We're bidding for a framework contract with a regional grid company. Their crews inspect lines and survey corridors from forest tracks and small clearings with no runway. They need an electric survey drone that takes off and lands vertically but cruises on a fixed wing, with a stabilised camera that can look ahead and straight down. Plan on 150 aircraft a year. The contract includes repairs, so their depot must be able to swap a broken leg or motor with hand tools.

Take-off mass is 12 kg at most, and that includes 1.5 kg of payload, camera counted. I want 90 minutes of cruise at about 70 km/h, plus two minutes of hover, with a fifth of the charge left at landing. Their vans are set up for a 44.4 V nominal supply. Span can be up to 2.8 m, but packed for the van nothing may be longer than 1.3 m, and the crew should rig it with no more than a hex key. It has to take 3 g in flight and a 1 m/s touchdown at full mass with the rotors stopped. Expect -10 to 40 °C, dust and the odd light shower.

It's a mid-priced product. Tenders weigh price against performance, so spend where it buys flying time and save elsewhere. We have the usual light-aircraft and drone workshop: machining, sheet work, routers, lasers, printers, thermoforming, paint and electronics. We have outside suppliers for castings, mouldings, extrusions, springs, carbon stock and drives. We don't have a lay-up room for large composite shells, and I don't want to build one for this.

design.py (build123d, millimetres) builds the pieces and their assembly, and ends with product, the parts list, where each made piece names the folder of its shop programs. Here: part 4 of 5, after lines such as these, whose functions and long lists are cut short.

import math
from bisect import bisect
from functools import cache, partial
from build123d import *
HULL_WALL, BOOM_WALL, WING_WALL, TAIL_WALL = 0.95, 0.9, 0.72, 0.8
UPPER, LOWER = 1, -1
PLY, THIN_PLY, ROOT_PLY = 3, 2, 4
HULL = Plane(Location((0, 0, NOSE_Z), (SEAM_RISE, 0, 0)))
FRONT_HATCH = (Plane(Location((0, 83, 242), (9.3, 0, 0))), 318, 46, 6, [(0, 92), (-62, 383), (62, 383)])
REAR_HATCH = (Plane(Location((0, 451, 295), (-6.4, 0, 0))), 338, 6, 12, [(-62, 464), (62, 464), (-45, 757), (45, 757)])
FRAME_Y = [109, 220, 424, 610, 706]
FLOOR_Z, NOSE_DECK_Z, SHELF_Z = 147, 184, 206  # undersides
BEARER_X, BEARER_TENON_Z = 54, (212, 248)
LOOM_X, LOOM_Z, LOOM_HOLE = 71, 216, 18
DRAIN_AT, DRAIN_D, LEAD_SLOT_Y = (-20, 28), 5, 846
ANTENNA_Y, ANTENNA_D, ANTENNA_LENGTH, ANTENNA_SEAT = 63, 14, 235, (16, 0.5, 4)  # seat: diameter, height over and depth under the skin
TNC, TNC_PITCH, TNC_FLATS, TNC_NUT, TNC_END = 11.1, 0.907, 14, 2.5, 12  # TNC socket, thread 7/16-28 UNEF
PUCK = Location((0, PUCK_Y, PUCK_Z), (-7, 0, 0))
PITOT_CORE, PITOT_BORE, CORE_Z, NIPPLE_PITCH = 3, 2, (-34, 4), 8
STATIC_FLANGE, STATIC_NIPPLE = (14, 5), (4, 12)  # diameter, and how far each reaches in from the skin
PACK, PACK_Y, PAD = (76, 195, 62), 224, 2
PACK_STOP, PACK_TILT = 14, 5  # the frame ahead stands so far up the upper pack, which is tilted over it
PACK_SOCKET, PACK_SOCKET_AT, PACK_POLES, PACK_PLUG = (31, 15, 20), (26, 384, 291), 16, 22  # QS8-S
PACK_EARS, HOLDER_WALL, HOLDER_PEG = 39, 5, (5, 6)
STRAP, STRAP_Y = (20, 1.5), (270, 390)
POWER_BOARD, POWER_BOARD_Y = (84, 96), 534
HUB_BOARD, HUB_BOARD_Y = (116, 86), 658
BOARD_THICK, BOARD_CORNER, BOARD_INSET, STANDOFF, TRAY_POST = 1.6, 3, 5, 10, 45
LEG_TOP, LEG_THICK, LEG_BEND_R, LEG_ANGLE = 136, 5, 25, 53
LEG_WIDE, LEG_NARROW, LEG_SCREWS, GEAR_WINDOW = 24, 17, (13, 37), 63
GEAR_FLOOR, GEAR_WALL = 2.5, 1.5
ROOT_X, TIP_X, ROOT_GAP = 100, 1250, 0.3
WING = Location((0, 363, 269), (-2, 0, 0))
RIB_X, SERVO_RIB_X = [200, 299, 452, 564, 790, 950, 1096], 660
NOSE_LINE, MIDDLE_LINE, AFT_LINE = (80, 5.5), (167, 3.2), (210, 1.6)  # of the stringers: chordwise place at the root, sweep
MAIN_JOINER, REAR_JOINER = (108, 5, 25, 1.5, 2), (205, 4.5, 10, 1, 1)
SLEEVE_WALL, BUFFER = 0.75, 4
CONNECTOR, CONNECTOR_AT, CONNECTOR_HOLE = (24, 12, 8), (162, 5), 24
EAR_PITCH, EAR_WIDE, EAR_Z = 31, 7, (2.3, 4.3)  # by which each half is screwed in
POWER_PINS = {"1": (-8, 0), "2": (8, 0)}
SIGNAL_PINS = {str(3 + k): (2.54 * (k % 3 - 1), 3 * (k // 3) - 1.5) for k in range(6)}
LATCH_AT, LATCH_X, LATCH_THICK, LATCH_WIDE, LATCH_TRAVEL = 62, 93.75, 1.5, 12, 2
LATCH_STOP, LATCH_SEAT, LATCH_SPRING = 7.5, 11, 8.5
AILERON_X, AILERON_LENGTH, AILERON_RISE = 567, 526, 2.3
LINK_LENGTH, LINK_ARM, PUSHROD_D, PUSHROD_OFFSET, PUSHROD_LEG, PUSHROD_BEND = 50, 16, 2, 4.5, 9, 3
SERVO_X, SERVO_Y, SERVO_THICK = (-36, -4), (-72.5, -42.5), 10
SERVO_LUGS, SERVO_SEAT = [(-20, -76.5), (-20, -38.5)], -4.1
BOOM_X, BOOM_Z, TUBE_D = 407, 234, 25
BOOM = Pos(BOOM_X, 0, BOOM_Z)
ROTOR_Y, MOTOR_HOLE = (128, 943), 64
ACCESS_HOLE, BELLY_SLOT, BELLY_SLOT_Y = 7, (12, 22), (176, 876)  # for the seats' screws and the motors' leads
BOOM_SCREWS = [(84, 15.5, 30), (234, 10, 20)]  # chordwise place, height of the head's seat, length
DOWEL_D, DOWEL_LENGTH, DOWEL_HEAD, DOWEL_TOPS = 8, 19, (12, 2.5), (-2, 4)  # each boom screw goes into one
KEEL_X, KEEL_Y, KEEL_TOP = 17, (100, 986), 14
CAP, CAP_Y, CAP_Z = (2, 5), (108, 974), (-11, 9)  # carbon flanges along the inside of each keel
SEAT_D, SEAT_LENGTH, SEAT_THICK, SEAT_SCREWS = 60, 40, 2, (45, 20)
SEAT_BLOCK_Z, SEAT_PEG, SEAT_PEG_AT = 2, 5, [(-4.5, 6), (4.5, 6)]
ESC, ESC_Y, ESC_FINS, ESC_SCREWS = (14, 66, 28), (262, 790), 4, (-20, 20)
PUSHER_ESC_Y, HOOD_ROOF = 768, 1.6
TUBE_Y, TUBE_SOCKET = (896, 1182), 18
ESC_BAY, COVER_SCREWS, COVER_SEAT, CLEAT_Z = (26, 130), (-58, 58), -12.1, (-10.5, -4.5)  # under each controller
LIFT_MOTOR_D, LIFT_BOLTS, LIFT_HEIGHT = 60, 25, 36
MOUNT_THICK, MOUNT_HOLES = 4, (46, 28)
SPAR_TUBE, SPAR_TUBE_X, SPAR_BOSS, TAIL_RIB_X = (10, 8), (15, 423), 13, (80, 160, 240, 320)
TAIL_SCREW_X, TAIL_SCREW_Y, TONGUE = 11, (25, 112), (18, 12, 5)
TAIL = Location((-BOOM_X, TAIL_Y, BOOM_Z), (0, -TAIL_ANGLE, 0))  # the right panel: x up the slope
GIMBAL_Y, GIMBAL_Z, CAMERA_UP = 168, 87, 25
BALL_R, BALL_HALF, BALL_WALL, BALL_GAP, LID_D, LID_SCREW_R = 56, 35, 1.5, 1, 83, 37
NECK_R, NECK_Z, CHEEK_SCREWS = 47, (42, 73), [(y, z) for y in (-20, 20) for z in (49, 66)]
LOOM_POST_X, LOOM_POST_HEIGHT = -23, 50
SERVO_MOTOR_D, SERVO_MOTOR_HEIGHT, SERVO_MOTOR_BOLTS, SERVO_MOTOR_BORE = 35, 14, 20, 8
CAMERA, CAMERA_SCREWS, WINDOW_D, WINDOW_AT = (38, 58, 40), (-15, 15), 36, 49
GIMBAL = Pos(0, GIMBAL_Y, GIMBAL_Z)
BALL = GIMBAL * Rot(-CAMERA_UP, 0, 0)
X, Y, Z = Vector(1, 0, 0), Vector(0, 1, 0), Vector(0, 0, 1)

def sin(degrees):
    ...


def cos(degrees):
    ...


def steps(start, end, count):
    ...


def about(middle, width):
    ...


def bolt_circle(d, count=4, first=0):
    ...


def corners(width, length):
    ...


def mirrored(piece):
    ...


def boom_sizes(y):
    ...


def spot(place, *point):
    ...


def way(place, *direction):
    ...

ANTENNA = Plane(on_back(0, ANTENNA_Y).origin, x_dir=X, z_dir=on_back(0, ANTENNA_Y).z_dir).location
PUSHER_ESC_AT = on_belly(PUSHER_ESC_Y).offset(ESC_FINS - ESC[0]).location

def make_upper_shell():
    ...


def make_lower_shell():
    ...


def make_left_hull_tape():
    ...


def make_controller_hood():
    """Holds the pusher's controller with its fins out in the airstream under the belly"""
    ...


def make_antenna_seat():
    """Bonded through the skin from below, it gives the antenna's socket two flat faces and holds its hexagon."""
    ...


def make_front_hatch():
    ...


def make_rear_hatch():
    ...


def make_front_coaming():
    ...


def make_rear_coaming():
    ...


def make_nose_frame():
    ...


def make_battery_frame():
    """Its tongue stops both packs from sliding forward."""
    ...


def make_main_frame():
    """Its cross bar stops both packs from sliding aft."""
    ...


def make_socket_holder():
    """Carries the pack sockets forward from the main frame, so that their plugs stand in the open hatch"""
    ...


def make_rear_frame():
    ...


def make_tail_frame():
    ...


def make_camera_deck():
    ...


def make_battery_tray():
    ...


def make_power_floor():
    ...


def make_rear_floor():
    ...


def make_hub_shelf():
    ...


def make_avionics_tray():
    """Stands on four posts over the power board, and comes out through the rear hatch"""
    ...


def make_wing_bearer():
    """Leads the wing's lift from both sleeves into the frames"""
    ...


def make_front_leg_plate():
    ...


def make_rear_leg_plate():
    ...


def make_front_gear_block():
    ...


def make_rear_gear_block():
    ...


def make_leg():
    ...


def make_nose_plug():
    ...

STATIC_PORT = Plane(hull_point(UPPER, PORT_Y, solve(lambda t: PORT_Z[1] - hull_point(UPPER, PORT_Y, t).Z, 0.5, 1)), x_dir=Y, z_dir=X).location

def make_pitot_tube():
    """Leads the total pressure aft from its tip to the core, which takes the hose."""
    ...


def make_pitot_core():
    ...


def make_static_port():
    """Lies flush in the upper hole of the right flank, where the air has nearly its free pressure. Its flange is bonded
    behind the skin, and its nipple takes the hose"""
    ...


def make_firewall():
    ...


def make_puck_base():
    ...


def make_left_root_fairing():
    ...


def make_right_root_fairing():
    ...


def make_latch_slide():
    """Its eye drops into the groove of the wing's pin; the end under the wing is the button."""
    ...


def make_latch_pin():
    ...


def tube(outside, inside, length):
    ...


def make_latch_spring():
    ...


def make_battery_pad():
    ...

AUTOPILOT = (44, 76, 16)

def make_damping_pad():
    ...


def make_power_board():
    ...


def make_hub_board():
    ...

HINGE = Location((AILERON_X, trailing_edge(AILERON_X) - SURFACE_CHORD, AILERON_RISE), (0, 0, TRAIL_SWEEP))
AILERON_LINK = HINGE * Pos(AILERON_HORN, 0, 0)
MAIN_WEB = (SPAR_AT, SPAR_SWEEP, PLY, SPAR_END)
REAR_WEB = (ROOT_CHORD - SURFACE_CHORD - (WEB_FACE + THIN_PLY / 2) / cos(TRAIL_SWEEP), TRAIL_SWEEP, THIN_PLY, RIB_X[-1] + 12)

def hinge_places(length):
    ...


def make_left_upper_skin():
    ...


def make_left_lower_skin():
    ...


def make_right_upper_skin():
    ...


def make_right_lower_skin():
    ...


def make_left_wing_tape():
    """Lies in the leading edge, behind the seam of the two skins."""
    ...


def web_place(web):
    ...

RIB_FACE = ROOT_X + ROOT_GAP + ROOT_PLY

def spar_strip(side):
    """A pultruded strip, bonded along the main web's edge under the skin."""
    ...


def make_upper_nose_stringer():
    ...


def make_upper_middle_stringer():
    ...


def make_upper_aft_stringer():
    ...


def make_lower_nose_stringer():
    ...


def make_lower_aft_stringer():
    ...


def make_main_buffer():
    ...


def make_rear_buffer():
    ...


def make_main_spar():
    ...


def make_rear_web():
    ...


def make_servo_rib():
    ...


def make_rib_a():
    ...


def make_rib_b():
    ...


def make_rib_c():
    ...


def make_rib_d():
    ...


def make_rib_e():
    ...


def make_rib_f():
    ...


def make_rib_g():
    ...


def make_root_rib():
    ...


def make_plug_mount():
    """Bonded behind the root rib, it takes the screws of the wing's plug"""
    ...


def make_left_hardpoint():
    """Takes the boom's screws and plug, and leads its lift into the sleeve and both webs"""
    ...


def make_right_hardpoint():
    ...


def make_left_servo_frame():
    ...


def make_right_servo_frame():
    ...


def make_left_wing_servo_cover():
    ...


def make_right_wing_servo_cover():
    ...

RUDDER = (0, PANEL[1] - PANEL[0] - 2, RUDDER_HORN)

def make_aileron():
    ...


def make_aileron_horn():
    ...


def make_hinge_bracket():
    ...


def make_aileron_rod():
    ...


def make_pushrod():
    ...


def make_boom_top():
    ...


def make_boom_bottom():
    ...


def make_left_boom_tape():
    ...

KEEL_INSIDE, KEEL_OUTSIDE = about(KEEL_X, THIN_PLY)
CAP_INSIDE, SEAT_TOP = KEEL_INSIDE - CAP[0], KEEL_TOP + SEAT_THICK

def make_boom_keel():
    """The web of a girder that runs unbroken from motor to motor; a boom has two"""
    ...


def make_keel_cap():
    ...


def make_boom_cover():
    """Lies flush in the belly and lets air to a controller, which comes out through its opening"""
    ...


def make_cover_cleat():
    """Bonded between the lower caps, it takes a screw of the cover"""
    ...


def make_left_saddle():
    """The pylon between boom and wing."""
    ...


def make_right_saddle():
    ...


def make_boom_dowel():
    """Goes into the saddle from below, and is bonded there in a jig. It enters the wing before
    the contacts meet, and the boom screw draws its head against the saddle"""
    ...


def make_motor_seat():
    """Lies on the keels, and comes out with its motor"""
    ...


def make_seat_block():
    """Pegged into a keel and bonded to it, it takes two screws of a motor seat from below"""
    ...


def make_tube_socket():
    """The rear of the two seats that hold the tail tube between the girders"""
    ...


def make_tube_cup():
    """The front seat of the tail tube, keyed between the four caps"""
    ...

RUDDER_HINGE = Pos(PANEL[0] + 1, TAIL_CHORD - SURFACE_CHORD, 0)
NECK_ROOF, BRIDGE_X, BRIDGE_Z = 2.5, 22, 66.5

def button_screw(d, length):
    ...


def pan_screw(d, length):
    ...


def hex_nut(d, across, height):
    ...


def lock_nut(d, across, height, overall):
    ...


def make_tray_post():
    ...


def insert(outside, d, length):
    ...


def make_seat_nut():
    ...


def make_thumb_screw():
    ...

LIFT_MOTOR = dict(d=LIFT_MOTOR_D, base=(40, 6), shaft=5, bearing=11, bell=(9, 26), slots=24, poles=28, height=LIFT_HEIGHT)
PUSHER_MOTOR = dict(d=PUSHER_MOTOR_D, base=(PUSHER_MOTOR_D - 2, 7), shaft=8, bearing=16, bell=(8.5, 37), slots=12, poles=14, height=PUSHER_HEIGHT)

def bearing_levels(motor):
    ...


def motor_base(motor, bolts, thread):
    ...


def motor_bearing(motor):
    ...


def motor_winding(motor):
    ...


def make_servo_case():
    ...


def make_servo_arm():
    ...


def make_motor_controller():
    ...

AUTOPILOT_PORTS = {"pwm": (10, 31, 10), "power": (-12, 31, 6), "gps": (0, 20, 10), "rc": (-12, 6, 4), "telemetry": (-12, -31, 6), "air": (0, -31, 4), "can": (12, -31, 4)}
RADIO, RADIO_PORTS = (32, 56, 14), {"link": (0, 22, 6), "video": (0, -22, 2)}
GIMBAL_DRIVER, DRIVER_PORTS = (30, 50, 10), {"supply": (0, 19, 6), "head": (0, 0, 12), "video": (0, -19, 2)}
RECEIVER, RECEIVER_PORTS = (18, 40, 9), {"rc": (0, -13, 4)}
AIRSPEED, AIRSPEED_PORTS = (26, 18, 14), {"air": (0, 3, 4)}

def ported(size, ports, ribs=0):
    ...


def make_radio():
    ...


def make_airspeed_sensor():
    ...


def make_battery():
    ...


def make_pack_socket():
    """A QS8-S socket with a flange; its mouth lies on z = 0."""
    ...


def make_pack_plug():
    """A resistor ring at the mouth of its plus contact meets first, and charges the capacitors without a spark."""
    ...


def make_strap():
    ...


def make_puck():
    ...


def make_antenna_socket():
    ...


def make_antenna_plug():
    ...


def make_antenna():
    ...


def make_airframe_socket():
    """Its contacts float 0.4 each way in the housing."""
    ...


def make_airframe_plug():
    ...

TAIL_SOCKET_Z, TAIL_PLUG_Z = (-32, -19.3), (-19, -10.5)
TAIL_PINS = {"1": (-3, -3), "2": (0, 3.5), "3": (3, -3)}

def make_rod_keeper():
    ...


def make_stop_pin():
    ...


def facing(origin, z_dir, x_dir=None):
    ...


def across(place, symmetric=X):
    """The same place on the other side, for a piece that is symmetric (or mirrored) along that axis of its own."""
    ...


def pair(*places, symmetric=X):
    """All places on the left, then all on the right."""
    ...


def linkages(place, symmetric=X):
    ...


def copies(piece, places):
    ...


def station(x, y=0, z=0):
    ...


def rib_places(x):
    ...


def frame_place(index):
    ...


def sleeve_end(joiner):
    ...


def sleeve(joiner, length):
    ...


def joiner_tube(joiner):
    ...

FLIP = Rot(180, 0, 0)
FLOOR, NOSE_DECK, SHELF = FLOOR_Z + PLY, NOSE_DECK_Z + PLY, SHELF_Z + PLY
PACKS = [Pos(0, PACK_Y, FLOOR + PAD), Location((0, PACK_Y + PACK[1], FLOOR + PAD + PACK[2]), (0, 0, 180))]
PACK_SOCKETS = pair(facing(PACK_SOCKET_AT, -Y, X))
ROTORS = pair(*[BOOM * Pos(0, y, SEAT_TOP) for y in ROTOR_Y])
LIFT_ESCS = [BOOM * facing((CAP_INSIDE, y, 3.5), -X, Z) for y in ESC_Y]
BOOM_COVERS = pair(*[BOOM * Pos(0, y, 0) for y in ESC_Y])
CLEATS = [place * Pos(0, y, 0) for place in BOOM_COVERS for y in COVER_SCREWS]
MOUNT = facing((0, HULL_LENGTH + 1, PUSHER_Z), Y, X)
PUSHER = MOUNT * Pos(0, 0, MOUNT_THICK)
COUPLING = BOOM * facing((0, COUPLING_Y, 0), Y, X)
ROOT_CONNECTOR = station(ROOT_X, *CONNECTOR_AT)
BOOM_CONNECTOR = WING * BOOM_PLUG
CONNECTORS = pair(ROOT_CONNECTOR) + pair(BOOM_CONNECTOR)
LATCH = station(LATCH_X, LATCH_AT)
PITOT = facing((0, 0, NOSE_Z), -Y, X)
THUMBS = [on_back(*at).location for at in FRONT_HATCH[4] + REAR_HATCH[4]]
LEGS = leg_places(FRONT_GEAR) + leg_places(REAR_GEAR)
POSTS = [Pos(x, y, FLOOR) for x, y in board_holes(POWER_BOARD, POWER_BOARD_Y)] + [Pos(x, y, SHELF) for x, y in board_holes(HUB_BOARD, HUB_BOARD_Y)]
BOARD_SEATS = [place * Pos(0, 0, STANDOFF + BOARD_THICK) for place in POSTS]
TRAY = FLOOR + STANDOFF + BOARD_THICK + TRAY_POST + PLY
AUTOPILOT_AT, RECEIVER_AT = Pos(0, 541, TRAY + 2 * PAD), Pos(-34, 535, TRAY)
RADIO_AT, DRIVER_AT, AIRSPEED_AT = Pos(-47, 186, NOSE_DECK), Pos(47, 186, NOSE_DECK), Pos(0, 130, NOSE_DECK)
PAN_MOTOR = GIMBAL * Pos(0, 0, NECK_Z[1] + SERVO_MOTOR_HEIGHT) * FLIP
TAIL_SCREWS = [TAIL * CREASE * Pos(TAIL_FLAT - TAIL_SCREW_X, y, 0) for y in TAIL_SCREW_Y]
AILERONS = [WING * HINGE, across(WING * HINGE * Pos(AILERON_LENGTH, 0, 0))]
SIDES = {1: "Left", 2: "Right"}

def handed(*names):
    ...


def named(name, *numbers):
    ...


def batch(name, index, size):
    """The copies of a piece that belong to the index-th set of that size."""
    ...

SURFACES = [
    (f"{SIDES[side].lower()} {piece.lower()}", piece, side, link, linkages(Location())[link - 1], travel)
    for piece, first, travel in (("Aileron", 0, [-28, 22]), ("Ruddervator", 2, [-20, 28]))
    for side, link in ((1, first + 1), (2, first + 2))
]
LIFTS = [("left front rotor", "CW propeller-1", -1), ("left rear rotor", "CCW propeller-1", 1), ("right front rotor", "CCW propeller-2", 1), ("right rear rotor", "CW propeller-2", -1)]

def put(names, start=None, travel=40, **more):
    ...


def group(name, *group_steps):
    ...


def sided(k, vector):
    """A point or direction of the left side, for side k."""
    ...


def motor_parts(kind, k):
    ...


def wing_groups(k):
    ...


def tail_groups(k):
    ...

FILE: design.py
def gimbal_groups():
    return [
        group("camera", put("Ball lid-1"), put("Tilt axle-1", -X), put("Camera-1", way(BALL, 0, 0, 1)), put(named("Gimbal screw", 17, 18), way(BALL, 0, 0, -1))),
        *[group(name.lower(), put(f"{name}-1"), put(f"Cheek liner-{k}", sided(k, -X)), put(batch("Rim screw", k, 6), sided(k, X))) for k, name in enumerate(("Motor cheek", "Bearing cheek"), 1)],
        group(
            "ball",
            put("Camera ball-1"),
            put("Window-1", way(BALL, 0, -1, 0)),
            put(["Gimbal stator-2", "Gimbal rotor-2"], X),
            put(batch("Gimbal screw", 4, 4), -X, 90),
            put("@camera", -X, 70),
            put(named("Lid screw", 1, 2), -X),
            put(["Tilt bearing inner-1", "Tilt bearing outer-1"], -X),
            put("@bearing cheek", -X),
        ),
        group(
            "gimbal",
            put("Gimbal plate-1"),
            put(batch("Isolator", 1, 4), Z),
            put(batch("Plate screw", 1, 4), -Z),
            put(["Gimbal stator-1", "Gimbal rotor-1"], -Z),
            put(batch("Gimbal screw", 1, 4), Z),
            put("Gimbal neck-1", -Z),
            put(batch("Gimbal screw", 2, 4), -Z),
            put("@ball", -Z, 80),
            put(batch("Cheek screw", 2, 4), -X),
            put("@motor cheek", X),
            put(batch("Gimbal screw", 3, 4) + batch("Cheek screw", 1, 4), X),
        ),
    ]


def fuselage_groups():
    up, mast, fins = (way(place, *Z) for place in (WING, ANTENNA, PUSHER_ESC_AT))
    return [
        group("avionics", put("Avionics tray-1"), put(["Damping pad-1", "Receiver-1"], Z), put("Autopilot-1", Z)),
        group(
            "frames",
            put("Main frame-1"),
            put("Socket holder-1", -Y),
            put(named("Pack socket", 1, 2), -Y),
            put(batch("Holder screw", 1, 4), -Y),
            *[put(name, -Y) for name in ("Battery tray-1", "Battery frame-1", "Camera deck-1", "Nose frame-1")],
            put("Power floor-1", Y),
            put(batch("Standoff", 1, 4), Z),
            put(batch("Post screw", 1, 4), -Z),
            put("Power board-1", Z),
            put(batch("Tray post", 1, 4), Z),
            *[put(name, Y) for name in ("Wing bearer-1", "Wing bearer-2", "Rear frame-1", "Rear floor-1")],
            put("Hub shelf-1", Y),
            put("Tail frame-1", Y),
            put(batch("Standoff", 2, 4), Z),
            put(batch("Post screw", 2, 4), -Z),
            put("Hub board-1", Z),
            put(batch("Board screw", 1, 4), Z),
            put(["Battery pad-1", "Radio-1", "Gimbal driver-1", "Airspeed sensor-1", "Loom post-1"], Z, 100),
        ),
        group("nose", put("Nose plug-1"), put("Pitot tube-1", -Y), put("Pitot core-1", Y, 60)),
        group("pusher controller", put("Controller hood-1"), put("Motor controller-5", fins), put(named("Hood screw", 1, 2), -fins)),
        group(
            "back",
            put("Upper shell-1"),
            put(["Front coaming-1", "Rear coaming-1"], -Z, 130),
            put("Static port-1", path=[X * 20, Z * -80]),
            put("Antenna seat-1", -mast, 80),
            put("Antenna socket-1", -mast, 80),
            put("Antenna nut-1", mast),
            *[put(f"M3 insert-{n}", way(place, 0, 0, 1)) for n, place in enumerate(THUMBS, 1)],
        ),
        *[
            group(f"{side} root", put(f"{side} root fairing-1"), put(f"Latch spring-{k}", -up), put(f"Latch slide-{k}", -up), put([f"Stop pin-{k}", f"Airframe socket-{k}"], sided(k, X)),
                  put(batch("Socket screw", k, 2), sided(k, X)))
            for k, side in SIDES.items()
        ],
        group("pusher", put(motor_parts("Pusher", 1)), put("Cross mount-1", -Y), put(batch("Pusher screw", 1, 4), -Y)),
        group("rear hatch", put("Rear hatch-1"), put("Puck base-1", Z), put("Puck-1", Z)),
    ]


def order():
    over_tongue = Vector(0, -cos(PACK_TILT), sin(PACK_TILT)) * 44
    return [
        *fuselage_groups(),
        *gimbal_groups(),
        *[step for k in SIDES for step in wing_groups(k) + tail_groups(k)],
        group("tail", put("@Left tail"), put(named("M3 insert", 12, 13), Z), put("Tail joiner-1", -X, 110), put("@Right tail", -X, 110), put(named("Tail screw", 1, 2), Z)),
        put("Lower shell-1"),
        put(["Front gear block-1", "Rear gear block-1", "Firewall-1"], Z, 100),
        put(["Front leg plate-1", "Rear leg plate-1"], Z, 100),
        put(batch("Leg", 1, 4), -Z),
        put(batch("Leg screw", 1, 8), -Z),
        put("@nose", Z),
        put("@pusher controller", path=[way(PUSHER_ESC_AT, 0, 0, -10), Z * 100]),
        *[put(tape, path=[inboard * 5, Z * 30]) for tape, inboard in zip(handed("hull tape-1"), (-X, X))],
        put("@frames", Z, 100),
        put("@gimbal", -Z, 80),
        put(batch("Deck screw", 1, 4), Z),
        put("@back", Z, 130),
        put(["Main centre sleeve-1", "Rear centre sleeve-1"], X, 210),
        put("@Left root", X),
        put("@Right root", -X),
        put("@avionics", path=[[0, 0, 28], [0, 92, 0], [0, 0, 100]]),
        put(batch("Tray screw", 1, 4), Z),
        put(named("M3 insert", 8, 9, 10, 11), Y),
        put("@pusher", Y),
        put(batch("Mount screw", 1, 4), Y, 60),
        put(["Main joiner-1", "Rear joiner-1"], X, 570),
        *[put(f"@{side} wing", sided(k, X), 370, aside={f"Latch slide-{k}": way(WING, 0, 0, LATCH_TRAVEL)}) for k, side in SIDES.items()],
        put("@tail", Y),
        *[put(f"Battery-{k}", turn={"at": (0, PACK_Y + PACK[1], place.position.Z + PACK[2] / 2), "axis": X, "angle": -PACK_TILT}, path=[Z * PACK[2], over_tongue, Z * 120][k - 1 :])
          for k, place in enumerate(PACKS, 1)],
        put(named("Strap", 1, 2), in_place="threaded"),
        put(named("Pack plug", 1, 2), path=[Y * -15, Z * 60]),
        put("Front hatch-1", Z, 20),
        put("@rear hatch", Z),
        *[put(name, way(place, 0, 0, 1), 10) for name, place in zip(batch("Bright thumb screw", 1, 3) + batch("Black thumb screw", 1, 4), THUMBS)],
        put([prop for _, prop, _ in LIFTS], Z),
        put(batch("Prop cap", 1, 4), Z),
        put(batch("Prop screw", 1, 8), Z),
        *[put(name, Y) for name in ("Pusher propeller-1", "Prop washer-1", "Prop nut-1")],
        put(["Antenna plug-1", "Antenna-1"], way(ANTENNA, *Z)),
    ]


def show():
    def lift(turns):
        return {name: sense * 360 * turns for name, _, sense in LIFTS}

    def steer(roll, left, right):
        return {f"{surface[0]} servo": angle for surface, angle in zip(SURFACES, (roll, -roll, left, right))}

    return [
        {"move": lift(3), "seconds": 1.4, "steady": True},
        {"move": {**lift(5), "pusher": 720, **steer(0, 26, 26), "camera tilt": 60}, "seconds": 1.2, "steady": True},
        {"move": {"pusher": 1800, **steer(22, 18, -18), "camera pan": 100, "camera tilt": 80}, "seconds": 1.3, "steady": True},
        {"move": {"pusher": 2880, **steer(-22, -18, 18), "camera pan": -60, "camera tilt": 115}, "seconds": 1.5, "steady": True},
        {"move": {**lift(8), "pusher": 3240, **steer(0, 0, 0), "camera pan": 0, "camera tilt": 0}, "seconds": 1.5, "steady": True},
    ]


# ======== Wiring ========
# Rails: VBAT 44.4 V from the two packs in series: 45 A in hover, 65 A with full payload on low packs, 92 A in transition, 126 A for seconds.
#   VAUX is its 3 A fused branch to the hub board, whose four 3 A converters make VSERVO_L and VSERVO_R (6 V, 2 A each: one aileron and one ruddervator),
#   +5V (fused 1.5 A: autopilot, and through it puck, receiver and airspeed sensor), +12V (fused 2 A: gimbal, 1.33 A) and +12V_RADIO (fused 1.1 A: 0.42 A).
# Lift motors: Motor controller-1 to -4, over the feeder, wing and boom harnesses. Pusher: Motor controller-5, over the pusher harness.
# Aileron servos: feeder and wing harnesses. Ruddervator servos: on through the boom and tail harnesses. All nine take autopilot outputs.
# Gimbal motors with their encoders, and the camera: the gimbal driver, over the gimbal harness.
# The safety button on the puck shuts off all nine outputs; pulling either pack's anti-spark plug cuts every rail.
def wing_signals(side):
    return [f"VSERVO_{side}", "GND", *(f"{side}_{name}" for name in ("FRONT", "REAR", "RUDDER", "AILERON"))]


OUTPUTS = wing_signals("R")[2:] + wing_signals("L")[2:] + ["PUSH"]
MOTOR_AMPS, PUSHER_AMPS, SERVO_AMPS, GIMBAL_AMPS, RADIO_AMPS, SERVO_VOLTS = 16, 27, 1, 1.33, 0.42, 6
HOVER_AMPS = 4 * MOTOR_AMPS + 1
PHASES = ["U", "V", "W"]


def leads(start, end, size, amps, nets, start_pins=None, end_pins=None):
    """A wire for each net; pins count from 1 unless they are given."""
    found = []
    for k, net in enumerate(nets):
        supply = net.startswith(("+", "VBAT", "VAUX", "VSERVO", "PACK"))
        colour = "black" if net in ("GND", *PHASES) else "red" if supply else ("white", "yellow", "blue", "green")[k % 4]
        pins = [given[k] if given else k + 1 for given in (start_pins, end_pins)]
        found.append([net, f"{start}.{pins[0]}", f"{end}.{pins[1]}", f"{size} {colour}", amps if colour in ("black", "red") or amps > 3 else 0.02])
    return found


def terminal(on, by, place, at, out, row, k=1, **more):
    return {"on": on, "by": by, "at": sided(k, spot(place, *at)), "out": sided(k, way(place, *out)), "row": sided(k, way(place, *row)), **more}


def cups(on, place, z, k, pins=POWER_PINS | SIGNAL_PINS, out=None):
    # The wires are threaded first, and are long enough for the connector to be soldered outside its seat
    return terminal(on, "solder", place, (0, 0, z), out or Z * math.copysign(1, z), X, k, pins={pin: sided(k, spot(place, *at, z)) for pin, at in pins.items()})


def pack_pole(k, pin):
    """A solder cup on the back of a pack socket; pin 1 is the pack's minus."""
    return terminal(f"Pack socket-{k}", "solder", PACK_SOCKETS[k - 1], (about(0, -PACK_POLES)[pin - 1], 0, -PACK_SOCKET[2]), -Z, X)


def port(on, place, size, socket, **more):
    x, y, pins = socket
    return terminal(on, f"JST GH {pins}", place, (x, y, size[2]), Z, X, **more)


def autopilot(name, **more):
    return port("Autopilot-1", AUTOPILOT_AT, AUTOPILOT, AUTOPILOT_PORTS[name], keyed="label", **more)


def header(name, ref):
    return {"board": f"{name} board-1", "ref": ref, "keyed": "label"}


def servo_plug(link):
    return terminal(f"Servo case-{link}", "JST PH 3", linkages(Location(), Z)[link - 1], (SERVO_X[0], sum(SERVO_Y) / 2, 0), -X, Y)


def controller_pads(n, place, toward, k=1, by="solder"):
    return terminal(f"Motor controller-{n}", by, place, (0, toward * ESC[1] / 2, 4), Y * toward, X, k, pitch=5)


def taped(on, at, along, k=1):
    return {"by": "tape", "on": on, "at": sided(k, at), "along": sided(k, along)}


def tied(on, at, along, k=1):
    return {"tie": on, "at": sided(k, at), "along": sided(k, along)}


def breakout(at, along, k=1):
    return {"at": sided(k, at), "along": sided(k, along)}


def through(k, place, *points):
    return [sided(k, spot(place, *point)) for point in points]


def braided(*via):
    return {"via": list(via), "cover": "braid"}


def harness(name, after, ends, runs, wires, holds=None, **more):
    return {"name": name, "after": after, "ends": ends, "holds": holds or {}, "runs": runs, "wires": wires, **more}


def jumper(name, after, start, end, via, size, amps, nets, hold=None):
    """One run between two ends, pin to pin; a long one has a hold and a braid."""
    run = braided("a", *via, "b") if hold else ["a", *via, "b"]
    return harness(name, after, {"a": start, "b": end}, [run], leads("a", "b", size, amps, nets), hold and {"hold": hold})

def side_harnesses(k):
    side = SIDES[k]
    supply, ground, front, rear, rudder, aileron = signals = wing_signals(side[0])
    power, poles, world = ["GND", "VBAT"], ["GND", "MID", "PACK"][k - 1 : k + 1], Location()
    aft = round(way(LIFT_ESCS[0], *Y).Y)
    pack = jumper(
        f"{side} pack leads", "Pack plug-1",
        terminal(f"Battery-{k}", "lead", PACKS[k - 1], (PACK[0] / 2, PACK[1] / 2, 22), X, Z, pitch=8), terminal(f"Pack plug-{k}", "solder", PACK_SOCKETS[k - 1], (0, 0, PACK_PLUG), Z, -X, pitch=PACK_POLES),
        [190, *through(k, world, *([(63, 318, 215), (58, 308, 268), (34, 325, 289)], [(66, 300, 240), (58, 285, 272), (32, 315, 289)])[k - 1])], "AWG6 silicone", HOVER_AMPS, poles,
    )
    inlet = harness(
        f"{side} pack feeder", "Tray post-1", {"socket": pack_pole(k, k), "power": header("Power", f"J{3 - k}")},
        [["socket", 66, *through(k, world, (34, 428, 291)), "sleeve", 115, *through(k, world, (27, 468, 224), (24, 480, 196)), "power"]],
        leads("socket", "power", "AWG6 silicone", HOVER_AMPS, [poles[k - 1]]),
        {"sleeve": taped("Main centre sleeve-1", spot(WING, 32, MAIN_JOINER[0] - 15.5, MAIN_JOINER[1] - 8), (0, 1, -2), k)},
    )
    feeder = harness(
        f"{side} feeder", f"@{side} root",
        {"root": cups(f"Airframe socket-{k}", ROOT_CONNECTOR, -CONNECTOR[2], k), "power": header("Power", f"J{k + 2}"), "hub": header("Hub", f"J{k + 3}")},
        [["root", 85, *through(k, world, (72, 520, 248), (70, 505, 228)), "bearer", (72, 80)[k - 1], *through(k, world, (72, 528, 182)), "power"], ["root", 150, *through(k, world, (54, 526, 269), (30, 548, 258)), "frame", 42, "hub"]],
        leads("power", "root", "AWG12 silicone", 2 * MOTOR_AMPS, power)
        + leads("hub", "root", "AWG22 silicone", 2 * SERVO_AMPS, signals[:2], None, (3, 4)) + leads("hub", "root", "AWG26 silicone", 0.02, signals[2:], range(3, 7), range(5, 9)),
        {"frame": taped("Rear frame-1", (42.7, FRAME_Y[3], 248), Y, k), "bearer": taped(f"Wing bearer-{k}", (BEARER_X + 6.2, 512, 207), Z, k)},
    )
    wing = harness(
        f"{side} wing loom", f"Main wing sleeve-{k}",
        {"root": cups(f"Airframe plug-{k}", ROOT_CONNECTOR, CONNECTOR[2], k), "boom": cups(f"Airframe plug-{k + 2}", BOOM_CONNECTOR, CONNECTOR[2] + 2, k, out=Y), "servo": servo_plug(k)},
        [["root", 120, *through(k, WING, (138, 178, 3), (170, 145, 3)), "rib", 102, "fork", 145, *through(k, WING, (330, 205, 3), (355, 215, 3), (380, 188, 2)), "boom"],
         ["fork", 415, *through(k, WING, (BOOM_X, 164, 6), (RIB_X[2], 173, 3.5), (RIB_X[3], 183, 3.5), (SERVO_RIB_X, 213, 3)), "servo"]],
        leads("root", "boom", "AWG12 silicone", 2 * MOTOR_AMPS, power)
        + leads("root", "boom", "AWG22 silicone", SERVO_AMPS, signals[:2], (3, 4), (3, 4)) + leads("root", "boom", "AWG26 silicone", 0.02, signals[2:5], range(5, 8), range(5, 8))
        + leads("root", "servo", "AWG24 silicone", SERVO_AMPS, [ground, supply, aileron], (4, 3, 8)),
        {"rib": taped(f"Rib A-{k}", spot(WING, RIB_X[0], 160, 1), X, k), "fork": taped(f"Rib B-{k}", spot(WING, RIB_X[1], 172, 1), X, k)},
    )
    boom = harness(
        f"{side} boom loom", f"Coupling spigot-{k}",
        {"wing": cups(f"Airframe socket-{k + 2}", BOOM_CONNECTOR, -CONNECTOR[2], k), "tail": cups(f"Tail socket-{k}", COUPLING, TAIL_SOCKET_Z[0], k, TAIL_PINS),
         "front": controller_pads(2 * k - 1, LIFT_ESCS[0], aft, k), "rear": controller_pads(2 * k, LIFT_ESCS[1], -aft, k)},
        [["wing", 150, *through(k, BOOM, (0, 525, -6), (8, 490, 0)), "floor", 135, "front"], ["wing", 150, *through(k, BOOM, (0, 572, -6), (8, 625, 0)), "fork", 92, *through(k, BOOM, (6, 728, 2)), "rear"],
         ["fork", 125, *through(k, BOOM, (-8, 732, -1)), "middle", 435, *through(k, BOOM, (-10, 848, 2), (-3, TUBE_Y[0], 0), (8, 1000, 0), (-8, 1050, 0), (8, 1100, 0), (-8, 1145, 0)), "tail"]],
        [wire for name, net, pin in (("front", front, 5), ("rear", rear, 6))
         for wire in leads("wing", name, "AWG16 silicone", MOTOR_AMPS, power, None, (1, 4)) + leads("wing", name, "AWG26 silicone", 0.02, [ground, net], (4, pin), (2, 3))]
        + leads("wing", "tail", "AWG22 silicone", SERVO_AMPS, [ground, supply, rudder], (4, 3, 7)),
        {name: taped(f"Boom bottom-{k}", spot(BOOM, *at), Y, k) for name, at in (("floor", (0, 424, -10)), ("fork", (0, 674, -9.5)))}
        | {"middle": taped(f"Boom keel-{2 * k}", spot(BOOM, 2 - KEEL_INSIDE, ESC_Y[1], 1.5), Y, k)},
    )
    tail = harness(
        f"{side} tail loom", f"@{side} coupling",
        {"boom": cups(f"Tail plug-{k}", COUPLING, TAIL_PLUG_Z[1], k, TAIL_PINS, out=Z), "servo": servo_plug(k + 2)},
        [{"via": ["boom", 275, *through(3 - k, TAIL, (0, -5, 0), (0, 40, 0), (22, 62, 0), (TAIL_RIB_X[0], 72, 0)), "servo"], "cover": "twisted"}],
        leads("boom", "servo", "AWG24 silicone", SERVO_AMPS, [ground, supply, rudder]),
    )
    return [pack, inlet, feeder, wing, boom, tail, *(motor_leads(k, i) for i in range(2))]


def motor_leads(k, i):
    """They run in a sleeve down the inboard side of the boom, and in through its belly."""
    n, toward, aft = 2 * k - 1 + i, 1 - 2 * i, round(way(LIFT_ESCS[0], *Y).Y)
    ends = {"motor": terminal(f"Lift stator-{n}", "lead", ROTORS[i], (-LIFT_MOTOR["base"][0] / 2, 0, 4), -X, Y, k, pitch=3), "controller": controller_pads(n, LIFT_ESCS[i], -toward * aft, k, "bullet")}
    y, slot = ROTOR_Y[i], BELLY_SLOT_Y[i]
    flank_hold = taped(f"Boom bottom-{k}", spot(BOOM, -boom_sizes(y)[0] - 3.7, y, -1), Z, k)
    run = ["motor", 37, *through(k, BOOM, (-31, y, 20), (-39, y, 12)), "flank", (130, 145)[i], *through(k, BOOM, (-24, y + toward * 3, -16.5), (-4, slot - toward * 22, -19), (0, slot, -13), (4, slot + toward * 16, 0)), "controller"]
    return harness(f"{SIDES[k]} {('front', 'rear')[i]} motor leads", f"@lift motor {n}", ends, [{"via": run, "cover": "sleeve"}], leads("controller", "motor", "AWG16 silicone", 20, PHASES), {"flank": flank_hold})


def nose_loom():
    ends = {"hub": header("Hub", "J7"), **{name: autopilot(name, after="Tray screw-1") for name in ("telemetry", "air", "can")},
            "radio": port("Radio-1", RADIO_AT, RADIO, RADIO_PORTS["link"]), "driver": port("Gimbal driver-1", DRIVER_AT, GIMBAL_DRIVER, DRIVER_PORTS["supply"], keyed="label"),
            "sensor": port("Airspeed sensor-1", AIRSPEED_AT, AIRSPEED, AIRSPEED_PORTS["air"], keyed="label")}
    holds = {"fork": breakout((57, 226, 210), Y), "frame": taped("Battery frame-1", (-50, FRAME_Y[1] + 2.8, 188), Z)}
    for k, side in SIDES.items():
        holds[f"{side.lower()} shelf"] = taped(f"Wing bearer-{k}", (BEARER_X - 2.5, 560, 210), Y, k)
        holds[side.lower()] = taped(f"Wing bearer-{k}", (BEARER_X - 3.5, 470, 210), Y, k)
        holds[f"{side.lower()} tray"] = taped("Battery tray-1", (47, 354, FLOOR + 2), Y, k)
    down = (52, 438, 200), (LOOM_X - 7, FRAME_Y[2], LOOM_Z - 40)
    runs = [["hub", 90, (36, 600, 236), "left shelf", 92, "left"], ["hub", 140, (20, 600, 218), (-36, 594, 210), "right shelf", 92, "right"],
            ["can", 75, "left"], ["air", 85, "left"], ["telemetry", 75, "right"],
            ["left", 150, *through(1, Location(), *down), "left tray", 148, "fork", 29, "driver"], ["fork", 145, (58, 160, 207), (25, 136, 215), "sensor"],
            ["right", 150, *through(2, Location(), *down), "right tray", 150, (-48, 240, 158), "frame", 50, (-49, 217, 218), "radio"]]
    wires = leads("hub", "radio", "AWG26 PTFE", RADIO_AMPS, ["+12V_RADIO", "GND"])
    wires += leads("hub", "driver", "AWG26 PTFE", GIMBAL_AMPS / 2, ["+12V", "+12V", "GND", "GND"], range(4, 8), (1, 2, 5, 6))
    wires += leads("telemetry", "radio", "AWG28 PTFE", 0.02, ["TX>RX", "RX>TX", "GND"], (2, 3, 6), (3, 4, 6))
    wires += leads("can", "driver", "AWG28 PTFE", 0.02, ["CAN_H", "CAN_L"], (2, 3), (3, 4)) + leads("air", "sensor", "AWG28 PTFE", 0.02, ["+5V", "SCL", "SDA", "GND"])
    return harness("Nose loom", "Radio-1", ends, [{"via": run, "cover": "twisted"} for run in runs], wires, holds)


def gimbal_loom():
    """Twists along the hollow pan shaft and the hollow tilt axle."""
    bus = ["+12V", "GND", "HEAD_H", "HEAD_L"]
    ends = {"driver": port("Gimbal driver-1", DRIVER_AT, GIMBAL_DRIVER, DRIVER_PORTS["head"], fitted_in_place=True, after="Deck screw-1"),
            "pan": terminal("Gimbal stator-1", "solder", PAN_MOTOR, (0, -SERVO_MOTOR_D / 2, 4), -Y, X, pitch=2),
            "tilt": terminal("Gimbal stator-2", "solder", GIMBAL, (BALL_HALF + 8, 0, SERVO_MOTOR_D / 2), Z, Y, pitch=2, after="@ball"),
            "camera": terminal("Camera-1", "lead", BALL, (0, CAMERA[1] / 2, 0), Y, Z, pitch=1)}  # threaded through the axle as the ball is closed
    holds = {side.lower(): tied("Gimbal neck-1", spot(GIMBAL, BRIDGE_X, 0, BRIDGE_Z - 1), X, k) for k, side in SIDES.items()}
    holds["fork"] = breakout(spot(GIMBAL, 0, 0, NECK_Z[1]), Z)
    holds["post"] = tied("Loom post-1", (0, GIMBAL_Y, NOSE_DECK + LOOM_POST_HEIGHT), Z) | {"after": "Deck screw-1"}
    runs = [["driver", 100, *through(1, GIMBAL, (40, 4, 145), (14, 0, 166)), "post", 80, "fork"], ["driver", 90, *through(1, GIMBAL, (20, 32, 116), (0, 34, 98)), "pan"],
            ["fork", 28, *through(1, GIMBAL, (8, 0, 64)), "left", 65, *through(1, GIMBAL, (40, 0, 56)), "tilt"],
            ["fork", 28, *through(1, GIMBAL, (-8, 0, 64)), "right", 170, *through(1, GIMBAL, (-40, 0, 56), (-42, 0, 32), (-49, 0, 8), (-42, 0, 0), (-30, 0, 0)), *through(1, BALL, (-25, 25, 0), (-12, 41, 0)), "camera"]]
    wires = leads("driver", "pan", "AWG30 PTFE", 0.5, bus) + leads("driver", "tilt", "AWG30 PTFE", 0.5, bus, range(5, 9))
    wires += leads("driver", "camera", "AWG30 PTFE", 0.25, ["+12V", "GND", "VIDEO", "CONTROL"], range(9, 13))
    return harness("Gimbal loom", "Gimbal screw-5", ends, runs, wires, holds)


def harnesses():
    pusher = harness(
        "Pusher supply", "@frames",
        {"power": header("Power", "J5"), "controller": controller_pads(5, PUSHER_ESC_AT, 1), "hub": header("Hub", "J6")},
        [["power", 63, "floor", 85, (0, FRAME_Y[4], 156), "controller"], {"via": ["controller", 120, (20, 712, 172), (58, 684, 188), "shelf", 55, (60, 681, 242), "hub"], "cover": "twisted"}],
        leads("power", "controller", "AWG14 silicone", PUSHER_AMPS, ["GND", "VBAT"], None, (1, 4)) + leads("hub", "controller", "AWG26 silicone", 0.02, ["PUSH", "GND"], None, (3, 2)),
        {"shelf": taped("Hub shelf-1", (62.3, 678, SHELF_Z + PLY / 2), Z), "floor": taped("Rear floor-1", (0, 655, FLOOR + 3.8), Y)},
    )
    pusher_leads = terminal("Pusher stator-1", "lead", PUSHER, (0, PUSHER_MOTOR["base"][0] / 2, 3.4), Y, X, pitch=4)
    aerial = {"radio": terminal("Radio-1", "SMA", RADIO_AT, (0, -RADIO[1] / 2 - 3, RADIO[2] / 2), -Y, X), "socket": terminal("Antenna socket-1", "lead", ANTENNA, (0, 0, -ANTENNA_SEAT[2] - 10), -Z, X)}
    pressures = (
        ("Pitot hose", "@frames", terminal("Pitot core-1", "fitting", PITOT, (0, 0, CORE_Z[0]), -Z, X), NIPPLE_PITCH, [88]),
        ("Static hose", "@back", terminal("Static port-1", "fitting", STATIC_PORT, (0, 0, STATIC_NIPPLE[1]), Z, X), 0, [148, (-32, 138, 230), (-24, 102, 224), (-10, 88, 208)]),
    )
    hoses = [
        harness(name, after, {"probe": source, "sensor": terminal("Airspeed sensor-1", "fitting", AIRSPEED_AT, (x, -AIRSPEED[1] / 2 - 3, AIRSPEED[2] - 3), -Y, X)},
                [["probe", *via, "sensor"]], [], cables=[{"kind": "silicone hose", "d": 5, "from": "probe", "to": "sensor"}])
        for name, after, source, x, via in pressures
    ]
    return [
        *side_harnesses(1),
        *side_harnesses(2),
        pusher,
        jumper("Pack link", "Tray post-1", pack_pole(1, 2), pack_pole(2, 1), [120, *[(22 * cos(a), 429 + 22 * sin(a), PACK_SOCKET_AT[2]) for a in steps(0, 180, 4)]], "AWG6 silicone", HOVER_AMPS, ["MID"]),
        jumper("Pusher motor leads", "@pusher", controller_pads(5, PUSHER_ESC_AT, -1, by="bullet"), pusher_leads, [100, (0, 828, 183), (0, LEAD_SLOT_Y, 180), (0, 875, 179)], "AWG14 silicone", PUSHER_AMPS, PHASES),
        jumper("Hub supply", "Radio-1", header("Power", "J6"), header("Hub", "J1"), [150, (12, 530, 196), (-34, 558, 191), (-55, 580, 180), "hold", 110, (-69, 625, 210), (-52, 620, 240)],
               "AWG22 silicone", 1, ["VAUX", "GND", "CUR", "VOLT"], taped("Rear frame-1", (13.5 - LOOM_X, FRAME_Y[3], LOOM_Z - 40), Y)),
        jumper("Autopilot supply", "Tray screw-1", header("Hub", "J2"), autopilot("power"), [70, (-12, 598, 246)], "AWG26 PTFE", 0.4, ["+5V", "+5V", "CUR", "VOLT", "GND", "GND"]),
        jumper("Autopilot outputs", "Tray screw-1", header("Hub", "J3"), autopilot("pwm"), [70, (10, 598, 246)], "AWG28 PTFE", 0.05, [*OUTPUTS, "GND"]),
        jumper("Receiver lead", "Autopilot-1", autopilot("rc"), port("Receiver-1", RECEIVER_AT, RECEIVER, RECEIVER_PORTS["rc"]), [60, (-24, 535, 243)], "AWG28 PTFE", 0.1, ["+5V", "SBUS", "RSSI", "GND"]),
        jumper("Puck lead", "Battery-2", autopilot("gps"), terminal("Puck-1", "JST GH 10", PUCK, (0, 0, 0), -Z, X), [50, "hold", 225, (-15, 670, 250), (0, 735, 238)], "AWG28 PTFE", 0.1,
               ["+5V", "GPS_TX", "GPS_RX", "MAG_SCL", "MAG_SDA", "SAFETY", "SAFETY_LED", "+3V3", "BUZZER", "GND"], taped("Rear centre sleeve-1", spot(WING, 0, REAR_JOINER[0], REAR_JOINER[1] + 7.8), Y)),
        jumper("Video lead", "Radio-1", port("Gimbal driver-1", DRIVER_AT, GIMBAL_DRIVER, DRIVER_PORTS["video"]), port("Radio-1", RADIO_AT, RADIO, RADIO_PORTS["video"]),
               [115, (0, 154, 216)], "AWG28 PTFE", 0.02, ["VIDEO", "GND"]),
        nose_loom(),
        gimbal_loom(),
        harness("Aerial lead", "@back", aerial, [["radio", 105, (-36, 112, 204), "socket"]], [], cables=[{"kind": "coax", "d": 2.5, "from": "radio", "to": "socket", "amps": 0.1}]),
        *hoses,
    ]


if __name__ == "__main__":
    assembly = Compound(children=[
        HULL.location * make_lower_shell(),  # Lower shell-1
        HULL.location * make_upper_shell(),  # Upper shell-1
        FRONT_HATCH[0].location * make_front_hatch(),  # Front hatch-1
        REAR_HATCH[0].location * make_rear_hatch(),  # Rear hatch-1
        FRONT_HATCH[0].location * make_front_coaming(),  # Front coaming-1
        REAR_HATCH[0].location * make_rear_coaming(),  # Rear coaming-1
        *copies(make_thumb_screw(), THUMBS[:3]),  # Bright thumb screw
        *copies(make_thumb_screw(), THUMBS[3:]),  # Black thumb screw
        *copies(insert(4, 3, 4), [p * Pos(0, 0, -HULL_WALL - 0.2) for p in THUMBS] + [MOUNT * Pos(x, y, 0) for x, y in corners(*MOUNT_HOLES)] + [p * Pos(0, 0, TONGUE[2] / 2) for p in TAIL_SCREWS]),  # M3 insert
        frame_place(0) * make_nose_frame(),  # Nose frame-1
        frame_place(1) * make_battery_frame(),  # Battery frame-1
        frame_place(2) * make_main_frame(),  # Main frame-1
        frame_place(3) * make_rear_frame(),  # Rear frame-1
        frame_place(4) * make_tail_frame(),  # Tail frame-1
        Pos(0, 0, NOSE_DECK_Z) * make_camera_deck(),  # Camera deck-1
        Pos(0, 0, FLOOR_Z) * make_battery_tray(),  # Battery tray-1
        Pos(0, 0, FLOOR_Z) * make_power_floor(),  # Power floor-1
        Pos(0, 0, FLOOR_Z) * make_rear_floor(),  # Rear floor-1
        Pos(0, 0, SHELF_Z) * make_hub_shelf(),  # Hub shelf-1
        Pos(0, 0, TRAY - PLY) * make_avionics_tray(),  # Avionics tray-1
        *copies(make_wing_bearer(), pair(Plane.YZ.offset(BEARER_X).location, symmetric=Z)),  # Wing bearer
        make_nose_plug(),  # Nose plug-1
        PITOT * make_pitot_tube(),  # Pitot tube-1
        PITOT * Pos(0, 0, CORE_Z[0]) * make_pitot_core(),  # Pitot core-1
        STATIC_PORT * make_static_port(),  # Static port-1
        make_left_hull_tape(),  # Left hull tape-1
        mirrored(make_left_hull_tape()),  # Right hull tape-1
        make_controller_hood(),  # Controller hood-1
        *copies(button_screw(3, 6), [PUSHER_ESC_AT * Pos(0, y, -HOOD_ROOF) * FLIP for y in ESC_SCREWS]),  # Hood screw
        make_firewall(),  # Firewall-1
        make_front_gear_block(),  # Front gear block-1
        make_rear_gear_block(),  # Rear gear block-1
        *copies(make_leg(), LEGS),  # Leg
        Pos(0, 0, LEG_TOP + GEAR_FLOOR) * make_front_leg_plate(),  # Front leg plate-1
        Pos(0, 0, LEG_TOP + GEAR_FLOOR) * make_rear_leg_plate(),  # Rear leg plate-1
        *copies(button_screw(4, 14), [p * Pos(x, 0, LEG_TOP - LEG_THICK) * FLIP for p in LEGS for x in LEG_SCREWS]),  # Leg screw
        WING * make_left_root_fairing(),  # Left root fairing-1
        WING * make_right_root_fairing(),  # Right root fairing-1
        *copies(make_latch_slide(), pair(LATCH, symmetric=Z)),  # Latch slide
        *copies(make_latch_spring(), pair(WING * Pos(LATCH_X, LATCH_AT, LATCH_SEAT))),  # Latch spring
        *copies(make_stop_pin(), pair(station(ROOT_X - 12.2, LATCH_AT, LATCH_STOP))),  # Stop pin
        *copies(make_latch_pin(), pair(station(ROOT_X + ROOT_GAP, LATCH_AT) * FLIP)),  # Latch pin
        *copies(tube(12, 4.3, 1), pair(station(RIB_FACE, LATCH_AT))),  # Latch washer
        *copies(lock_nut(4, 7, 3.2, 5), pair(station(RIB_FACE + 1, LATCH_AT))),  # Latch nut
        station(-ROOT_X, *MAIN_JOINER[:2]) * sleeve(MAIN_JOINER, 2 * ROOT_X),  # Main centre sleeve-1
        station(-ROOT_X, *REAR_JOINER[:2]) * sleeve(REAR_JOINER, 2 * ROOT_X),  # Rear centre sleeve-1
        joiner_tube(MAIN_JOINER),  # Main joiner-1
        joiner_tube(REAR_JOINER),  # Rear joiner-1
        *copies(make_airframe_socket(), CONNECTORS),  # Airframe socket
        *copies(make_airframe_plug(), CONNECTORS),  # Airframe plug
        *copies(pan_screw(2.2, 6.5), [p * Pos(x, 0, -EAR_Z[0]) for p in CONNECTORS for x in about(0, EAR_PITCH)]),  # Socket screw
        *copies(pan_screw(2.2, 6.5), [p * Pos(x, 0, EAR_Z[0]) * FLIP for p in CONNECTORS for x in about(0, EAR_PITCH)]),  # Plug screw
        *copies(make_plug_mount(), pair(ROOT_CONNECTOR)),  # Plug mount

        Pos(0, PACK_Y, FLOOR) * make_battery_pad(),  # Battery pad-1
        *copies(make_battery(), PACKS),  # Battery
        make_socket_holder(),  # Socket holder-1
        *copies(make_pack_socket(), PACK_SOCKETS),  # Pack socket
        *copies(make_pack_plug(), PACK_SOCKETS),  # Pack plug
        *copies(pan_screw(2.2, 6.5), [p * Pos(x, 0, 2 - PACK_SOCKET[2] / 2) for p in PACK_SOCKETS for x in about(0, PACK_EARS)]),  # Holder screw
        *copies(make_strap(), [Pos(0, y, FLOOR) for y in STRAP_Y]),  # Strap
        Pos(0, POWER_BOARD_Y, FLOOR + STANDOFF) * make_power_board(),  # Power board-1
        Pos(0, HUB_BOARD_Y, SHELF + STANDOFF) * make_hub_board(),  # Hub board-1
        *copies(hex_nut(3, 5.5, STANDOFF), POSTS),  # Standoff
        *copies(button_screw(3, 8), [p * Pos(0, 0, -PLY) * FLIP for p in POSTS]),  # Post screw
        *copies(button_screw(3, 6), BOARD_SEATS[4:]),  # Board screw
        *copies(make_tray_post(), BOARD_SEATS[:4]),  # Tray post
        *copies(button_screw(3, 8), [p * Pos(0, 0, TRAY_POST + PLY) for p in BOARD_SEATS[:4]]),  # Tray screw
        AUTOPILOT_AT * Pos(0, 0, -2 * PAD) * make_damping_pad(),  # Damping pad-1
        AUTOPILOT_AT * ported(AUTOPILOT, AUTOPILOT_PORTS),  # Autopilot-1
        RECEIVER_AT * ported(RECEIVER, RECEIVER_PORTS),  # Receiver-1
        RADIO_AT * make_radio(),  # Radio-1
        DRIVER_AT * ported(GIMBAL_DRIVER, DRIVER_PORTS),  # Gimbal driver-1
        AIRSPEED_AT * make_airspeed_sensor(),  # Airspeed sensor-1
        make_puck_base(),  # Puck base-1
        PUCK * make_puck(),  # Puck-1
        ANTENNA * make_antenna_seat(),  # Antenna seat-1
        ANTENNA * make_antenna_socket(),  # Antenna socket-1
        ANTENNA * Pos(0, 0, ANTENNA_SEAT[1]) * hex_nut(TNC, TNC_FLATS, TNC_NUT),  # Antenna nut-1
        ANTENNA * make_antenna_plug(),  # Antenna plug-1
        ANTENNA * make_antenna(),  # Antenna-1

        WING * make_left_upper_skin(),  # Left upper skin-1
        WING * make_left_lower_skin(),  # Left lower skin-1
        WING * make_right_upper_skin(),  # Right upper skin-1
        WING * make_right_lower_skin(),  # Right lower skin-1
        *copies(make_main_spar(), pair(WING * web_place(MAIN_WEB), symmetric=Z)),  # Main spar
        WING * spar_strip(UPPER),  # Left upper strip-1
        WING * spar_strip(LOWER),  # Left lower strip-1
        WING * mirrored(spar_strip(UPPER)),  # Right upper strip-1
        WING * mirrored(spar_strip(LOWER)),  # Right lower strip-1
        *copies(make_rear_web(), pair(WING * web_place(REAR_WEB), symmetric=Z)),  # Rear web
        *copies(make_root_rib(), pair(station(RIB_FACE - ROOT_PLY / 2), symmetric=Z)),  # Root rib
        *copies(make_rib_a(), rib_places(RIB_X[0])),  # Rib A
        *copies(make_rib_b(), rib_places(RIB_X[1])),  # Rib B
        *copies(make_rib_c(), rib_places(RIB_X[2])),  # Rib C
        *copies(make_rib_d(), rib_places(RIB_X[3])),  # Rib D
        *copies(make_rib_e(), rib_places(RIB_X[4])),  # Rib E
        *copies(make_rib_f(), rib_places(RIB_X[5])),  # Rib F
        *copies(make_rib_g(), rib_places(RIB_X[6])),  # Rib G
        *copies(make_servo_rib(), rib_places(SERVO_RIB_X)),  # Servo rib
        *copies(make_upper_nose_stringer(), pair(WING * web_place(NOSE_LINE), symmetric=Z)),  # Upper nose stringer
        *copies(make_upper_middle_stringer(), pair(WING * web_place(MIDDLE_LINE), symmetric=Z)),  # Upper middle stringer
        *copies(make_upper_aft_stringer(), pair(WING * web_place(AFT_LINE), symmetric=Z)),  # Upper aft stringer
        *copies(make_lower_nose_stringer(), pair(WING * web_place(NOSE_LINE), symmetric=Z)),  # Lower nose stringer
        *copies(make_lower_aft_stringer(), pair(WING * web_place(AFT_LINE), symmetric=Z)),  # Lower aft stringer
        WING * make_left_wing_tape(),  # Left wing tape-1
        WING * mirrored(make_left_wing_tape()),  # Right wing tape-1
        *copies(sleeve(MAIN_JOINER, sleeve_end(MAIN_JOINER) - ROOT_X - ROOT_GAP), pair(station(ROOT_X + ROOT_GAP, *MAIN_JOINER[:2]))),  # Main wing sleeve
        *copies(sleeve(REAR_JOINER, sleeve_end(REAR_JOINER) - ROOT_X - ROOT_GAP), pair(station(ROOT_X + ROOT_GAP, *REAR_JOINER[:2]))),  # Rear wing sleeve
        *copies(make_main_buffer(), pair(station(sleeve_end(MAIN_JOINER) - BUFFER, *MAIN_JOINER[:2]))),  # Main buffer
        *copies(make_rear_buffer(), pair(station(sleeve_end(REAR_JOINER) - BUFFER, *REAR_JOINER[:2]))),  # Rear buffer
        WING * make_left_hardpoint(),  # Left hardpoint-1
        WING * make_right_hardpoint(),  # Right hardpoint-1
        WING * AILERON_LINK * make_left_servo_frame(),  # Left servo frame-1
        across(WING * AILERON_LINK) * make_right_servo_frame(),  # Right servo frame-1
        WING * AILERON_LINK * make_left_wing_servo_cover(),  # Left wing servo cover-1
        across(WING * AILERON_LINK) * make_right_wing_servo_cover(),  # Right wing servo cover-1
        *copies(make_aileron(), AILERONS),  # Aileron
        *copies(make_aileron_rod(), AILERONS),  # Aileron rod
        *copies(make_aileron_horn(), pair(WING * AILERON_LINK)),  # Aileron horn
        *copies(make_hinge_bracket(), pair(*[WING * HINGE * Pos(x, 0, 0) for x in hinge_places(AILERON_LENGTH)]) + pair(*[TAIL * RUDDER_HINGE * Pos(x, 0, 0) for x in hinge_places(RUDDER[1])])),  # Hinge bracket
        *copies(make_servo_case(), linkages(Location(), Z)),  # Servo case
        *copies(make_servo_arm(), linkages(Pos(0, -LINK_LENGTH, 0), Y)),  # Servo arm
        *copies(pan_screw(2.2, 9.5), [p for x, y in SERVO_LUGS for p in linkages(Pos(x, y, SERVO_SEAT) * FLIP)]),  # Servo screw
        *copies(make_pushrod(), linkages(Pos(0, 0, -LINK_ARM), Z)),  # Pushrod
        *copies(make_rod_keeper(), [p for y in (0, -LINK_LENGTH) for p in linkages(facing((-1.2, y, -LINK_ARM), -X))]),  # Rod keeper

        *copies(make_boom_bottom(), pair(BOOM)),  # Boom bottom
        *copies(make_boom_top(), pair(BOOM)),  # Boom top
        *copies(make_left_boom_tape(), pair(BOOM)),  # Left boom tape
        *copies(mirrored(make_left_boom_tape()), pair(BOOM)),  # Right boom tape
        *copies(make_boom_keel(), pair(*[BOOM * Plane.YZ.offset(x).location for x in (KEEL_X, -KEEL_X)], symmetric=Z)),  # Boom keel
        *copies(make_keel_cap(), pair(*[BOOM * Pos(side * (CAP_INSIDE + CAP[0] / 2), 0, z) for side in (1, -1) for z in CAP_Z])),  # Keel cap
        *copies(make_seat_block(), pair(*[BOOM * Location((0, y, 0), (0, 0, turn)) for turn in (0, 180) for y in ROTOR_Y], symmetric=Y)),  # Seat block
        BOOM * make_left_saddle(),  # Left saddle-1
        across(BOOM) * make_right_saddle(),  # Right saddle-1
        *copies(make_boom_dowel(), pair(*[WING * Pos(BOOM_X, screw_at[0], top) for screw_at, top in zip(BOOM_SCREWS, DOWEL_TOPS)])),  # Boom dowel
        *copies(button_screw(5, BOOM_SCREWS[0][2]), pair(WING * Pos(BOOM_X, *BOOM_SCREWS[0][:2]))),  # Long boom screw
        *copies(button_screw(5, BOOM_SCREWS[1][2]), pair(WING * Pos(BOOM_X, *BOOM_SCREWS[1][:2]))),  # Short boom screw
        *copies(make_tube_socket(), pair(BOOM)),  # Tube socket
        *copies(make_tube_cup(), pair(BOOM)),  # Tube cup
        *copies(tube(TUBE_D, TUBE_D - 2, TUBE_Y[1] - TUBE_Y[0]), pair(BOOM * facing((0, TUBE_Y[0], 0), Y))),  # Tail tube
        *copies(make_motor_controller(), pair(*LIFT_ESCS) + [PUSHER_ESC_AT]),  # Motor controller
        *copies(make_boom_cover(), BOOM_COVERS),  # Boom cover
        *copies(make_cover_cleat(), CLEATS),  # Cover cleat
        *copies(pan_screw(2.2, 6.5), [p * Pos(0, 0, COVER_SEAT) * FLIP for p in CLEATS]),  # Cover screw
        *copies(make_motor_seat(), ROTORS),  # Motor seat

        *copies(make_seat_nut(), [p * Pos(x, y, 0) for p in ROTORS for x, y in corners(*SEAT_SCREWS)]),  # Seat nut
        *copies(button_screw(3, 16), [p * Pos(x, y, SEAT_BLOCK_Z - SEAT_TOP) * FLIP for p in ROTORS for x, y in corners(*SEAT_SCREWS)]),  # Seat screw
        *copies(button_screw(3, 8), [p * Pos(x, y, -SEAT_THICK) * FLIP for p in ROTORS for x, y in bolt_circle(LIFT_BOLTS, first=45)]),  # Motor screw
        *copies(motor_base(LIFT_MOTOR, bolt_circle(LIFT_BOLTS, first=45), 3), ROTORS),  # Lift stator
        *copies(motor_winding(LIFT_MOTOR), ROTORS),  # Lift winding
        *copies(motor_bearing(LIFT_MOTOR), [p * Pos(0, 0, z) for p in ROTORS for z in bearing_levels(LIFT_MOTOR)]),  # Lift bearing
